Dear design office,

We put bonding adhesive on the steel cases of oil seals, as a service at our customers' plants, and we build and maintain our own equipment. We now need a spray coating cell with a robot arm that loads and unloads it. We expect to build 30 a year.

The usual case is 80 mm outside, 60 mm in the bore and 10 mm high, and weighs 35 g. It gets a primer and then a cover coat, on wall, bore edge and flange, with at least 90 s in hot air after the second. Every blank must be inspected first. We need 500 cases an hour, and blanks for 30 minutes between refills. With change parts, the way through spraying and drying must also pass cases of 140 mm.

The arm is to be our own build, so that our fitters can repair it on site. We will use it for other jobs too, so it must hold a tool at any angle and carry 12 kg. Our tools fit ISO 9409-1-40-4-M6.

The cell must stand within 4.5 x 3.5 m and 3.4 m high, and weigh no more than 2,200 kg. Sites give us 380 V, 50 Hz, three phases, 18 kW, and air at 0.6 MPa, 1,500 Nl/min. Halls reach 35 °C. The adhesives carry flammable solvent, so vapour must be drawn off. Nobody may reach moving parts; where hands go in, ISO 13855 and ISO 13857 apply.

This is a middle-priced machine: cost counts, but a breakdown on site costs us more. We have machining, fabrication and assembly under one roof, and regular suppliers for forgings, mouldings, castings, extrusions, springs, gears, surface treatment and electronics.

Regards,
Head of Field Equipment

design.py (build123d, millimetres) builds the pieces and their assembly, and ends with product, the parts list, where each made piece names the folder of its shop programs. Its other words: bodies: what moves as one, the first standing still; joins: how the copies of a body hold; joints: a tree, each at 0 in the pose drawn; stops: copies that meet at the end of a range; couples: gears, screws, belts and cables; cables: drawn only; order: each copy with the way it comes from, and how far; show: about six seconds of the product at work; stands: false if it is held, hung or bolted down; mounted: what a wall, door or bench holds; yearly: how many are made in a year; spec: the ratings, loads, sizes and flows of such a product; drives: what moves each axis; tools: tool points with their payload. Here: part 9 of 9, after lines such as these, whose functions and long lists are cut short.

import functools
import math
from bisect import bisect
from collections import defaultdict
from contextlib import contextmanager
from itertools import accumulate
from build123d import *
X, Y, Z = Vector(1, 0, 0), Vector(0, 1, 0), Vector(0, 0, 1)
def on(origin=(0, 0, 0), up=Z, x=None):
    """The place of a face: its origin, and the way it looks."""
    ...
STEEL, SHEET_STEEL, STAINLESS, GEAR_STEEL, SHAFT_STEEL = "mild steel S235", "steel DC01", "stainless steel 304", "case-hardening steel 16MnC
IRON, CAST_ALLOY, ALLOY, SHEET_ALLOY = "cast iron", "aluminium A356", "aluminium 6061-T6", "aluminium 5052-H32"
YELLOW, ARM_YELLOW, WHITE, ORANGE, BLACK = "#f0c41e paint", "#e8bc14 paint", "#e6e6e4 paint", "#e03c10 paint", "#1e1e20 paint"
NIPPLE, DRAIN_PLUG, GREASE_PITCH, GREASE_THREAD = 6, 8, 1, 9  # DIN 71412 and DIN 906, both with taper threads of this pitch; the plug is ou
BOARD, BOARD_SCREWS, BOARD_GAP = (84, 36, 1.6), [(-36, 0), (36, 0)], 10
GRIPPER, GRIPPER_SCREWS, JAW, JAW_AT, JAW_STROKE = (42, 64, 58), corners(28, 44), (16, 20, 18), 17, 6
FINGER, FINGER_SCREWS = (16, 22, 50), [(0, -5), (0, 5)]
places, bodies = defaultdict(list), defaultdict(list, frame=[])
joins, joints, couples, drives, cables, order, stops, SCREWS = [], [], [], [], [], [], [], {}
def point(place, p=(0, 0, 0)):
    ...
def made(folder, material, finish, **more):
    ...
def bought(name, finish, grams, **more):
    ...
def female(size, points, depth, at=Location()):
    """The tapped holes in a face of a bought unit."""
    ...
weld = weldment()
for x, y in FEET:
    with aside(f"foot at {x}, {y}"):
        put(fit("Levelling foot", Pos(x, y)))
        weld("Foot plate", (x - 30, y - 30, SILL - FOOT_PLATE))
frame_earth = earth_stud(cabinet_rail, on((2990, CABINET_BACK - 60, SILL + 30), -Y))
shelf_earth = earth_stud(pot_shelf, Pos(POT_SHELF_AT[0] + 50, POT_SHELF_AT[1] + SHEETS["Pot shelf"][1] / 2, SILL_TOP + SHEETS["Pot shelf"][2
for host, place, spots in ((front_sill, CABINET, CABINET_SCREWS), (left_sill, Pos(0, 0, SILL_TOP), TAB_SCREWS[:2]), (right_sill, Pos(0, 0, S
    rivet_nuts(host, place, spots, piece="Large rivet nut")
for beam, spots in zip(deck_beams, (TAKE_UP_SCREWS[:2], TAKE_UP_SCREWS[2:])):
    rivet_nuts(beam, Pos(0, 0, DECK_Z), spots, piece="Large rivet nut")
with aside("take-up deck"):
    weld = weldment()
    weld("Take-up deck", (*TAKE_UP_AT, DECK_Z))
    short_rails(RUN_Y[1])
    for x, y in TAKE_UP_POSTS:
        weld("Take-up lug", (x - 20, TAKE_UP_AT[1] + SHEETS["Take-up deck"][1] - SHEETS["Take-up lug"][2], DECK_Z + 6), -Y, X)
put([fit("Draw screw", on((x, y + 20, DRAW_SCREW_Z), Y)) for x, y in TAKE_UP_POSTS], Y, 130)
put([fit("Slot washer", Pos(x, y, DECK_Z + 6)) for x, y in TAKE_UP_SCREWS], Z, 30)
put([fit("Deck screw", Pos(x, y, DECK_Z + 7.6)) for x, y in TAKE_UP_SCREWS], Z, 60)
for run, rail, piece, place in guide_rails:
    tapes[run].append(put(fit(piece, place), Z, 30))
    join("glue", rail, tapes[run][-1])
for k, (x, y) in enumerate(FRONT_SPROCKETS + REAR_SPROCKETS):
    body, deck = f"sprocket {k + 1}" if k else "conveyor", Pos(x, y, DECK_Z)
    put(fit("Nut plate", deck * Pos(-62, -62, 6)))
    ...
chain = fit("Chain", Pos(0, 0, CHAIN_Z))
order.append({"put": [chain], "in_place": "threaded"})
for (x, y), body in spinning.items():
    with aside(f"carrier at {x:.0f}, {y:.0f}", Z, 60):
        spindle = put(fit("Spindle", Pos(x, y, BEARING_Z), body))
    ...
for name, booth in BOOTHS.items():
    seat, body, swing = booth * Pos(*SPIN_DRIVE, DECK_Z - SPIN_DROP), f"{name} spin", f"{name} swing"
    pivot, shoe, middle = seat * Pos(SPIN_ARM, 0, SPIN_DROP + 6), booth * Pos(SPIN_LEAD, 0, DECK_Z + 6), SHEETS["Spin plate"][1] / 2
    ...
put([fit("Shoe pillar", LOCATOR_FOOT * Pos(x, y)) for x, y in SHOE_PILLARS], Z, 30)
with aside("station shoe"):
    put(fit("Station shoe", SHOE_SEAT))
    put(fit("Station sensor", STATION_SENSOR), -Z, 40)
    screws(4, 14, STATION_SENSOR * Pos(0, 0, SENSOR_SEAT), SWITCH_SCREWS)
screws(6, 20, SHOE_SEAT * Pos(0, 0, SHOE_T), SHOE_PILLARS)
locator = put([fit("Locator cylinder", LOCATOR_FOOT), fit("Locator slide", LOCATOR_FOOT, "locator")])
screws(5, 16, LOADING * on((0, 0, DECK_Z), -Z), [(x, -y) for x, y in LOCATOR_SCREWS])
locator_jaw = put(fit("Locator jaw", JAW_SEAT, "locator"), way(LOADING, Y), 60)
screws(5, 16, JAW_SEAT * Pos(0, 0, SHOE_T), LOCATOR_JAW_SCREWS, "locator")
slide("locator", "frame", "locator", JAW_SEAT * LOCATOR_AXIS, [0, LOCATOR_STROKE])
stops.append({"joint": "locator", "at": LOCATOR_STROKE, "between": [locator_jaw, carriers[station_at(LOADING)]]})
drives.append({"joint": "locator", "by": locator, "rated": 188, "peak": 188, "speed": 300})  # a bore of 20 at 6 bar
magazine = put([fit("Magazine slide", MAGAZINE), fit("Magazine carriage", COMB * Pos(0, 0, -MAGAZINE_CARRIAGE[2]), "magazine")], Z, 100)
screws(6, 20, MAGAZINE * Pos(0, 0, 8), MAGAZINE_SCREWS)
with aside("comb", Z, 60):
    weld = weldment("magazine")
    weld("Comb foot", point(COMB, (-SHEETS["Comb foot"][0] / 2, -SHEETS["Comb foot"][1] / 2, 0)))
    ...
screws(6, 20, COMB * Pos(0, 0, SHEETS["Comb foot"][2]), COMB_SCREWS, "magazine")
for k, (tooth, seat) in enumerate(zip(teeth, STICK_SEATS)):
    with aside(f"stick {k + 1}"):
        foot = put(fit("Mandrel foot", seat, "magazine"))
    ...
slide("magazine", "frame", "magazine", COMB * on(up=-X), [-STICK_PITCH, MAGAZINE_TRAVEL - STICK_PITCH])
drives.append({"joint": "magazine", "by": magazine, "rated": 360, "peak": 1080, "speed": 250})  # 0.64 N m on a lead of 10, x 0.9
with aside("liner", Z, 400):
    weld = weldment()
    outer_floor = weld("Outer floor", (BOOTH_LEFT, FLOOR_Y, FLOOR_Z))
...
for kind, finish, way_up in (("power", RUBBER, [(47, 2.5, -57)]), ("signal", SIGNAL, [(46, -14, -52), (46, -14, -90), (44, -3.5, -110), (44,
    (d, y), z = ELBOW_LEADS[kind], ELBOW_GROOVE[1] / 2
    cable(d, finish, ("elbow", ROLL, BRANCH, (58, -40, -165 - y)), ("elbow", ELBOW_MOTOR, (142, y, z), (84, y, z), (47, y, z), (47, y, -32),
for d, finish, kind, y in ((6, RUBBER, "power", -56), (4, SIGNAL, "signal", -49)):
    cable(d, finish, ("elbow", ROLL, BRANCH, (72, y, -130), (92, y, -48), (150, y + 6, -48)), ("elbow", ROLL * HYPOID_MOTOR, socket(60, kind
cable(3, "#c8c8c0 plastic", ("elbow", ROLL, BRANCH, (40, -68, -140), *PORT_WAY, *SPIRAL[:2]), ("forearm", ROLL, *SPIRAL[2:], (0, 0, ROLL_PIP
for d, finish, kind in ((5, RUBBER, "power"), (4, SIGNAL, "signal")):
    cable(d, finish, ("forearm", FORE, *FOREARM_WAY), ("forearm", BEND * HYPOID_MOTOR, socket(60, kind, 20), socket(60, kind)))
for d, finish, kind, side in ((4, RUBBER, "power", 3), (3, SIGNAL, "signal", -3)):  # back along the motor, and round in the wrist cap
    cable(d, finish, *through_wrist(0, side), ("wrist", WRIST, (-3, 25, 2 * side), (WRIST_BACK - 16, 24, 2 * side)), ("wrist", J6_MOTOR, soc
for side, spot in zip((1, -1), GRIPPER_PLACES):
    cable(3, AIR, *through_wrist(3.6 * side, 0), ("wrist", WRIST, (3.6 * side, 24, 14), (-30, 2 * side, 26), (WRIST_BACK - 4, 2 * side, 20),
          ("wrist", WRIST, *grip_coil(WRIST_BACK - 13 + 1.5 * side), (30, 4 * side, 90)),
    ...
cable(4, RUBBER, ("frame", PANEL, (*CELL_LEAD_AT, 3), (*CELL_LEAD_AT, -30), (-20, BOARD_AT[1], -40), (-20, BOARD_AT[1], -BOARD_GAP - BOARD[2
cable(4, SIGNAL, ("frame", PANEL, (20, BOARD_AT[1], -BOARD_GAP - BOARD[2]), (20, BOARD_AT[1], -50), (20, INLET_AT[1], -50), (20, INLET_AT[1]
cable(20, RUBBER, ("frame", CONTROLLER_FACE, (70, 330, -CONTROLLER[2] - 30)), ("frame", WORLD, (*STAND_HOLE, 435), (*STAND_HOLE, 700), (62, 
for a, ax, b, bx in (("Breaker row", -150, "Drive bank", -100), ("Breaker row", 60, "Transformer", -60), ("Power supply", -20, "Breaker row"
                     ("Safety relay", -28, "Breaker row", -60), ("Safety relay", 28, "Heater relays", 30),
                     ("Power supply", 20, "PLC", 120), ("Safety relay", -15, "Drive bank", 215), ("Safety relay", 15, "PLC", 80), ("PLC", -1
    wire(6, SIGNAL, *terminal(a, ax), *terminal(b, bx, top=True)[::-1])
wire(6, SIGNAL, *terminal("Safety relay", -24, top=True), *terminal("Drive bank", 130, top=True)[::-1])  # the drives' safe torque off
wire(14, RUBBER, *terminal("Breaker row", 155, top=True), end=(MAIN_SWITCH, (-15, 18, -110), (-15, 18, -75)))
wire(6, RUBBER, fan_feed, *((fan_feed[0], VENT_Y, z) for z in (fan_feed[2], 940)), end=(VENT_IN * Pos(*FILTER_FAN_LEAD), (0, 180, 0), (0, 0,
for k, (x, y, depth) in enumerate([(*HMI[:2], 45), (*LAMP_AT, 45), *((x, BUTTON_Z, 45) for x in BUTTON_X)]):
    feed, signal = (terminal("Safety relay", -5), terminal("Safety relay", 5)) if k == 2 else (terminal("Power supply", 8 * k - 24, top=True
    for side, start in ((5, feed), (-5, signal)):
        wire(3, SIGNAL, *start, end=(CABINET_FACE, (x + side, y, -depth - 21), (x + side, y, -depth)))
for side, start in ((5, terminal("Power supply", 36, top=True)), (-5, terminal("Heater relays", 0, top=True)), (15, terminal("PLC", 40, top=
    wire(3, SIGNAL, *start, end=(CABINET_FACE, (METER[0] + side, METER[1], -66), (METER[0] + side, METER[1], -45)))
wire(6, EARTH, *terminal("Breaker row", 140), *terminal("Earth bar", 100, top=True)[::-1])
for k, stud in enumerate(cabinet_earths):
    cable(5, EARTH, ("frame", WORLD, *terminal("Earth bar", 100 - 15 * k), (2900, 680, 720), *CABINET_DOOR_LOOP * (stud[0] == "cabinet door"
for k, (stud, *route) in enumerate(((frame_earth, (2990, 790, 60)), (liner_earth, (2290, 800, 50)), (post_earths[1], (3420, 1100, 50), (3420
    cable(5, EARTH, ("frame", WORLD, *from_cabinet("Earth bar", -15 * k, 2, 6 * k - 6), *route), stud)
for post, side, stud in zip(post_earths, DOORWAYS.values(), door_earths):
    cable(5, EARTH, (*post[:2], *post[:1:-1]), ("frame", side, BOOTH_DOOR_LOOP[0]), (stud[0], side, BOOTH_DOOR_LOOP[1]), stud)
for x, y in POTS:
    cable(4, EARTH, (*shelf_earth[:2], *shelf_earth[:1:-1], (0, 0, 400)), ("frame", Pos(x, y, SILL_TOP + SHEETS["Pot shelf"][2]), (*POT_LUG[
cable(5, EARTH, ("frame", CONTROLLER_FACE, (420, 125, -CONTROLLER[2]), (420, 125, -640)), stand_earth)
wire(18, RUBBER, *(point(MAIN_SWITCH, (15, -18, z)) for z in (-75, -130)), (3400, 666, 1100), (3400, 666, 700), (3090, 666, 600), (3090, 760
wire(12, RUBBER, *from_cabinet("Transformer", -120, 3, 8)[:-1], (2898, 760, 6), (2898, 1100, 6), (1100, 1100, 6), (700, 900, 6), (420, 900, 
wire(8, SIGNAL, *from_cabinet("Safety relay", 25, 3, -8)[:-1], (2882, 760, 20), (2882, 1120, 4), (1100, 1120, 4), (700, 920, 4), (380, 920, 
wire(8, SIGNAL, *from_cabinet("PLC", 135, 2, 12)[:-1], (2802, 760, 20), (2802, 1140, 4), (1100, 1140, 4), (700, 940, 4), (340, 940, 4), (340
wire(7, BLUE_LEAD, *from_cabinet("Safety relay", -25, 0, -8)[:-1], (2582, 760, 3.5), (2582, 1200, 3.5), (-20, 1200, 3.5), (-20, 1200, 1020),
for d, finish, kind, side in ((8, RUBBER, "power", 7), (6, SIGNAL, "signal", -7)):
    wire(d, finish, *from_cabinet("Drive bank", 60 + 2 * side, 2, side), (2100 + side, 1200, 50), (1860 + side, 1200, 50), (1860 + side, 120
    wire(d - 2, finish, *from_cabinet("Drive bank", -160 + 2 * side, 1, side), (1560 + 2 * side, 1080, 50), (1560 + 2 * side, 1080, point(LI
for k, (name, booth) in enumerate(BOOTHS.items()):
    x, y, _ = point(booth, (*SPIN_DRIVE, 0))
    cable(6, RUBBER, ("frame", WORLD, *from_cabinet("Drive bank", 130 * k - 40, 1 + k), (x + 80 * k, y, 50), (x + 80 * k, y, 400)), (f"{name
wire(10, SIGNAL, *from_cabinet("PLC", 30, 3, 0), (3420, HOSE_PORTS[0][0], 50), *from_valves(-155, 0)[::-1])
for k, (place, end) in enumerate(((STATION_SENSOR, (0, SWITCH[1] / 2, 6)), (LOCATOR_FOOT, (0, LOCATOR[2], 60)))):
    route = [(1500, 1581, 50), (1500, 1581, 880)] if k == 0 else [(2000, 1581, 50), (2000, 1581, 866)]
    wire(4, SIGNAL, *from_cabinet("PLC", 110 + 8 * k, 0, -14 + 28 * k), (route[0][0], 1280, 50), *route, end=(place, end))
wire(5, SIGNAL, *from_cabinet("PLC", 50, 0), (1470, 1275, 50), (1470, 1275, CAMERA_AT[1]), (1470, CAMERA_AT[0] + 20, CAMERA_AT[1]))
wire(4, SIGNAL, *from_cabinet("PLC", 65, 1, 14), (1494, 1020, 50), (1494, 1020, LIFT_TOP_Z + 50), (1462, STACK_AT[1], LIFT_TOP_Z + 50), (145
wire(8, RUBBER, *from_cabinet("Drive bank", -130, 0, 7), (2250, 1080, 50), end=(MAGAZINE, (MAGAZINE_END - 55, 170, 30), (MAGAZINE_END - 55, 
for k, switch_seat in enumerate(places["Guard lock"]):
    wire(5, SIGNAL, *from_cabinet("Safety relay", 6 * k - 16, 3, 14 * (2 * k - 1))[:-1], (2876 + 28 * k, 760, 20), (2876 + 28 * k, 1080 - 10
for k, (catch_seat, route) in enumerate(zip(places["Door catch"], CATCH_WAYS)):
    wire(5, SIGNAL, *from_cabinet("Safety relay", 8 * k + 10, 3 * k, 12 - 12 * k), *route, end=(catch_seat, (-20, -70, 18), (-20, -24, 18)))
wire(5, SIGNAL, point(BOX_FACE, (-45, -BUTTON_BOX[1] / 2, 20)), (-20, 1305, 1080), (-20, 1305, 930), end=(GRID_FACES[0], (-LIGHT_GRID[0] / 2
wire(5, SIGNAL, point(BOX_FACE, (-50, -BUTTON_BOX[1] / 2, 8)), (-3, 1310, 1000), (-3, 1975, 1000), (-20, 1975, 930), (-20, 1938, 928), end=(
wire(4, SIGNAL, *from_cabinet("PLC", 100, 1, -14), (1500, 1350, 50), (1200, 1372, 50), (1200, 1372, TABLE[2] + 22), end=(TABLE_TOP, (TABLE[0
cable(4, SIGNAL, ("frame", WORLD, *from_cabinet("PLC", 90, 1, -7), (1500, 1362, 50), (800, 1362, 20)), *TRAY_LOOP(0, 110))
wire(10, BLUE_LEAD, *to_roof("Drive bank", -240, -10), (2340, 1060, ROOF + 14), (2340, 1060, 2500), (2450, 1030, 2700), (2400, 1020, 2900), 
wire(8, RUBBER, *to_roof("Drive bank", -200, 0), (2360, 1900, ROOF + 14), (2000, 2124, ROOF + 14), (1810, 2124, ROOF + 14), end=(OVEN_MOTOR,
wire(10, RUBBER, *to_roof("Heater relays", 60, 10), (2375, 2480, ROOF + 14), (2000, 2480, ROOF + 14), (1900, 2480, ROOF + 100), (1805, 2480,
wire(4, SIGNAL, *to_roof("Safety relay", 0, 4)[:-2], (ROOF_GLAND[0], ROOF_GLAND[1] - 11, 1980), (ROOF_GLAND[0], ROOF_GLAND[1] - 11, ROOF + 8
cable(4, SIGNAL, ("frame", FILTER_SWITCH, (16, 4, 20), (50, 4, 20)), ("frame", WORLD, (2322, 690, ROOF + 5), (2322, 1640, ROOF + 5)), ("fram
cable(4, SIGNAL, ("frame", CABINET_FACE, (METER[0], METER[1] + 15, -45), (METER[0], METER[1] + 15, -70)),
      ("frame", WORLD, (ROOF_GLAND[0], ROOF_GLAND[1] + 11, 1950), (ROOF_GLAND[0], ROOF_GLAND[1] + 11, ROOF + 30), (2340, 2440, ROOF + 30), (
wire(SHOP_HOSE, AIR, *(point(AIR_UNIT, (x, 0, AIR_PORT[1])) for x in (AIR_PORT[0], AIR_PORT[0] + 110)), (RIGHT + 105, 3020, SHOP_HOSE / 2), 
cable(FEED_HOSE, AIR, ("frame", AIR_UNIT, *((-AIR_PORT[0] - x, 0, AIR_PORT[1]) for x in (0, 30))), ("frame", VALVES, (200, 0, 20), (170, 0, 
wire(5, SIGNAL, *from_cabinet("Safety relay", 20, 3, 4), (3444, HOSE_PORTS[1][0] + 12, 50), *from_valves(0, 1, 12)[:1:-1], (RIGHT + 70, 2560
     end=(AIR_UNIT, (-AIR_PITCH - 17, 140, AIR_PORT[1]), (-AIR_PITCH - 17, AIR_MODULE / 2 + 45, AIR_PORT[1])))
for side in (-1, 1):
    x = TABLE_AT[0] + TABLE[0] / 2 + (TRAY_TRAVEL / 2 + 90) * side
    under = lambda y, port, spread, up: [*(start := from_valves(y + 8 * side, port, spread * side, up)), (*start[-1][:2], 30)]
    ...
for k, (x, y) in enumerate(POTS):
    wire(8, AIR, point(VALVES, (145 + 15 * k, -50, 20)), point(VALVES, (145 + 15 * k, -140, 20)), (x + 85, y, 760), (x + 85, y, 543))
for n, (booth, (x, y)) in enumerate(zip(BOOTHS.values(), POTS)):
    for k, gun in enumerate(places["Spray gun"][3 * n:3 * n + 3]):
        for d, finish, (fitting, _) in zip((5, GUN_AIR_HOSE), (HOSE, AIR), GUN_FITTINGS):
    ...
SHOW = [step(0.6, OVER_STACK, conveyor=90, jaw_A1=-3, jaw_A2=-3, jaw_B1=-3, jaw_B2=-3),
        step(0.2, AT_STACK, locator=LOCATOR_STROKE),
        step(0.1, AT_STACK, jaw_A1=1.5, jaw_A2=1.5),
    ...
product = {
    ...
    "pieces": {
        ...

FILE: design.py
        "Drain plug": bought("hexagon socket pipe plug DIN 906, M8 x 1 taper", "zinc steel", 2, threads=[{"male": True, "d": DRAIN_PLUG, "pitch": GREASE_PITCH, "from": [0, 0, 0], "to": [0, 0, -7]}]),
        "Waist pinion": made("waist_pinion", GEAR_STEEL, "steel"),
        "Motor pinion": made("motor_pinion", GEAR_STEEL, "steel"),
        "Spur wheel": made("spur_wheel", GEAR_STEEL, "steel"),
        "Waist gear": made("waist_gear", GEAR_STEEL, "steel"),
        "Waist pipe": made("waist_pipe", ALLOY, "aluminium"),
        "Pinion spacer": made("pinion_spacer", SHAFT_STEEL, "steel"),
        "Seal ring": made("seal_ring", SHAFT_STEEL, "steel"),
        "Wheel spacer": bought("support washer DIN 988 S 12 x 17 x 2", "steel", 1.7),
        "Bend pipe": made("bend_pipe", ALLOY, "aluminium"),
        "Roll pipe": made("roll_pipe", ALLOY, "aluminium"),
        "J6 motor plate": made("j6_motor_plate", ALLOY, "black anodised aluminium"),
        "Tool flange": made("tool_flange", SHAFT_STEEL, "steel"),
        "Bearing retainer": made("bearing_retainer", STEEL, "steel"),
        "Motor plate": made("motor_plate", ALLOY, ARM_YELLOW),
        "Base": made("base", IRON, BLACK),
        "Turret": made("turret", IRON, ARM_YELLOW),
        "Lower arm": made("lower_arm", CAST_ALLOY, ARM_YELLOW),
        "Elbow housing": made("elbow_housing", CAST_ALLOY, ARM_YELLOW),
        "Wrist case": made("wrist_case", CAST_ALLOY, ARM_YELLOW),
        "Forearm": made("forearm", CAST_ALLOY, ARM_YELLOW),
        "Wrist": made("wrist", CAST_ALLOY, BLACK),
        "Elbow motor cover": made("elbow_motor_cover", SHEET_ALLOY, ARM_YELLOW),
        "Elbow grommet": bought("slit cable grommet 20 x 11, two ways of 6 and 4 mm", "black rubber", 4, material="rubber EPDM"),
        "Cable chamber cover": made("cable_chamber_cover", "ASA", "black plastic"),
        "Wrist case cover": made("wrist_case_cover", "ASA", "#e8bc14 plastic"),
        "Wrist cap": made("wrist_cap", "ASA", "black plastic"),
        "Conduit clip": bought("conduit clip NW29, polyamide", "black plastic", 18),
        "Connector plate": made("connector_plate", STEEL, BLACK),
        "Base inlet": bought("modular heavy connector Han 16B with hood: 40 A power, signal and two air inserts", "#8a8e92 paint", 420),
        "Backup cell box": bought("battery box with four C cells and screwed lid, 6 V", "#55585c plastic", 380),
        "Board pillar": bought("hexagon spacer M3 x 10, male and female", "brass", 1.6, threads=[{"male": True, "d": 3, "pitch": 0.5, "from": [0, 0, 0], "to": [0, 0, -3]}, *female(3, [(0, 0)], 7, Pos(0, 0, BOARD_GAP))]),
        "Backup board": made("backup_board", "FR4", "green"),
        "Gripper plate": made("gripper_plate", ALLOY, "aluminium"),
        "Centring ring": made("centring_ring", SHAFT_STEEL, "steel"),
        "Tool dowel": bought("ISO2338 6x16", "steel", 3.5),
        "Plate dowel": bought("ISO2338 5x12", "steel", 1.8),
        "Base dowel": bought("ISO2338 10x30", "steel", 18),
        "Base diamond pin": bought("diamond locating pin 10 x 30, hardened, shank m6, head 9.97 with lands of 2", "steel", 15),
        "Gripper body": bought("air cylinder, parallel gripper size 25, spring return, 6 mm a jaw, 104 N at 6 bar, two reed switches", "aluminium", 340, threads=female(5, GRIPPER_SCREWS, 12, on(up=-Z))),
        "Gripper jaw": bought("air cylinder, parallel gripper size 25, spring return, 6 mm a jaw, 104 N at 6 bar, two reed switches", "steel", 45, threads=female(4, FINGER_SCREWS, 10, Pos(0, 0, JAW[2] - 10))),
        "Finger": made("finger", "acetal (POM)", "white plastic"),

        **{name: {"bought": f"{standard} M{d}x{length}", "finish": "blackened steel" if standard == "ISO4762" else "stainless steel"} for name, (standard, d, length) in SCREWS.items()},
    },
    "bodies": dict(bodies),
    # Every screw of the arm, the conveyor and the fans is set with thread locker, and the faces of the arm's gear rooms are sealed with liquid gasket; neither is drawn
    "joins": joins,
    "joints": joints,
    "couples": couples,
    "drives": drives,
    # Supply: 380 V three-phase with neutral and earth, by the 18 mm cable (5 x 6 mm2) to the main switch and on to the 40 A main breaker.
    # Air: 6 bar and 1500 Nl/min, by the 19 mm bore hose to the service unit and on to the valve island. Its hand valve locks the air off with a padlock and vents the cell.
    # A jacket with several cores is drawn as one cable
    # Rails: 380 V 16 A, breaker by a contactor to the heater relays (13.7 A); 380 V 10 A, breaker to the fan inverters; 230 V 10 A, breakers to the servo drives, speed controllers, power supply and filter fan;
    #   200 V 15 A, transformer to the robot controller; 24 V 10 A, power supply to PLC, safety relay, screen, meter, valves and camera; 6 V, cell box by the backup board's fuse to the arm's encoders.
    # Earth: the bar has a lead to cabinet, door, panel, base frame, liner and enclosure, which has one to each booth door; each pot has one to the base frame;
    #   fans, motors, controller and arm take theirs in their cables, the stand from the controller.
    # J1 to J6: the controller's six-axis amplifier (40, 40, 20, 10, 10 and 5 A peak) and its 24 V brake outputs, by the 20 mm robot cable, the base inlet and each motor's power lead;
    #   encoders by each motor's signal lead to the amplifier's inputs. J3 to J6 run in the conduit, J5 and J6 on through the flat cable. Gripper reed switches: controller inputs, by a lead each that joins the J6 signal lead in the wrist.
    # Controller and PLC: an 8 mm lead of inputs and outputs carries the cycle's handshake (station located, blank ready, arm clear), the camera's verdict and the gripper valves' commands.
    # Conveyor (15 A peak) and lift (8 A peak): drive bank, with brake outputs, by a power and a signal lead each. Magazine (5 A peak): drive bank, one lead for both. Spin motors: speed controllers, one lead each.
    # Exhaust and oven fans: inverters, one lead each. Heater, thermostat and cut-out: solid state relays, by the 10 mm lead on the roof; thermocouple: meter, by the 4 mm lead.
    # The cabinet's filter fan (0.26 A): the power supply's breaker, ahead of the contactors, by a 6 mm lead of live, neutral and earth.
    # The hood's two switches are in series with the coil of the heater's contactor and the guns' valves, and tell the PLC, which releases the guns, and the meter by its lead, only after the exhaust has purged the oven.
    #   The airflow switch opens under 70 % of the flow (blind filters, a dead fan, a blocked outlet); the filter switch opens 100 Pa over the suction with clean filters (one filter blind).
    # Valves and pressure switch: PLC, by the 10 mm multicore. Camera, blank sensor, station sensor and the reed switches of locator and tray: PLC, one lead each. Buttons, selector, lamp and screen: one lead from the power supply, one to the PLC.
    # Stop buttons on the panel, the cage's box and the controller, and the four guard locks of cage and booths: two channels to the safety relay,
    #   whose contactors cut the drives, heater and valves but leave the exhaust running, and whose 8 mm lead stops the robot's amplifier. Its 5 mm lead drops the dump valve, which vents island, cylinders and guns;
    #   the pots then blow off by their quick exhaust valves, and the tray's brake and rod lock set.
    # The light curtain (by the box) is the relay's second zone: it stops the robot and the tray, blocks the locator, and by a 6 mm two-channel lead to the drive bank's safe torque off inputs
    #   stops magazine, lift and conveyor, until the reset on the box is pressed. Heater and fans run on.
    "cables": cables,
    "stops": stops,
    "order": order,
    "tools": [{"on": "Tool flange-1", "at": point(TOOL, (0, 0, 60)), "payload_kg": 12}],
    "show": SHOW,
    "spec": {"grams": 1900000, "volts": 380, "watts": 18000, "mates": [["Tool flange-1", "PCD 40"]]},
    "stands": False,
    # Tabs, stand feet and stand brackets are anchored to the floor with M12 bolts; the levelling feet only stand on it
    "mounted": [f"{piece}-{k + 1}" for piece in ("Floor tab", "Stand foot", "Stand bracket", "Levelling foot") for k in range(len(places[piece]))],
}
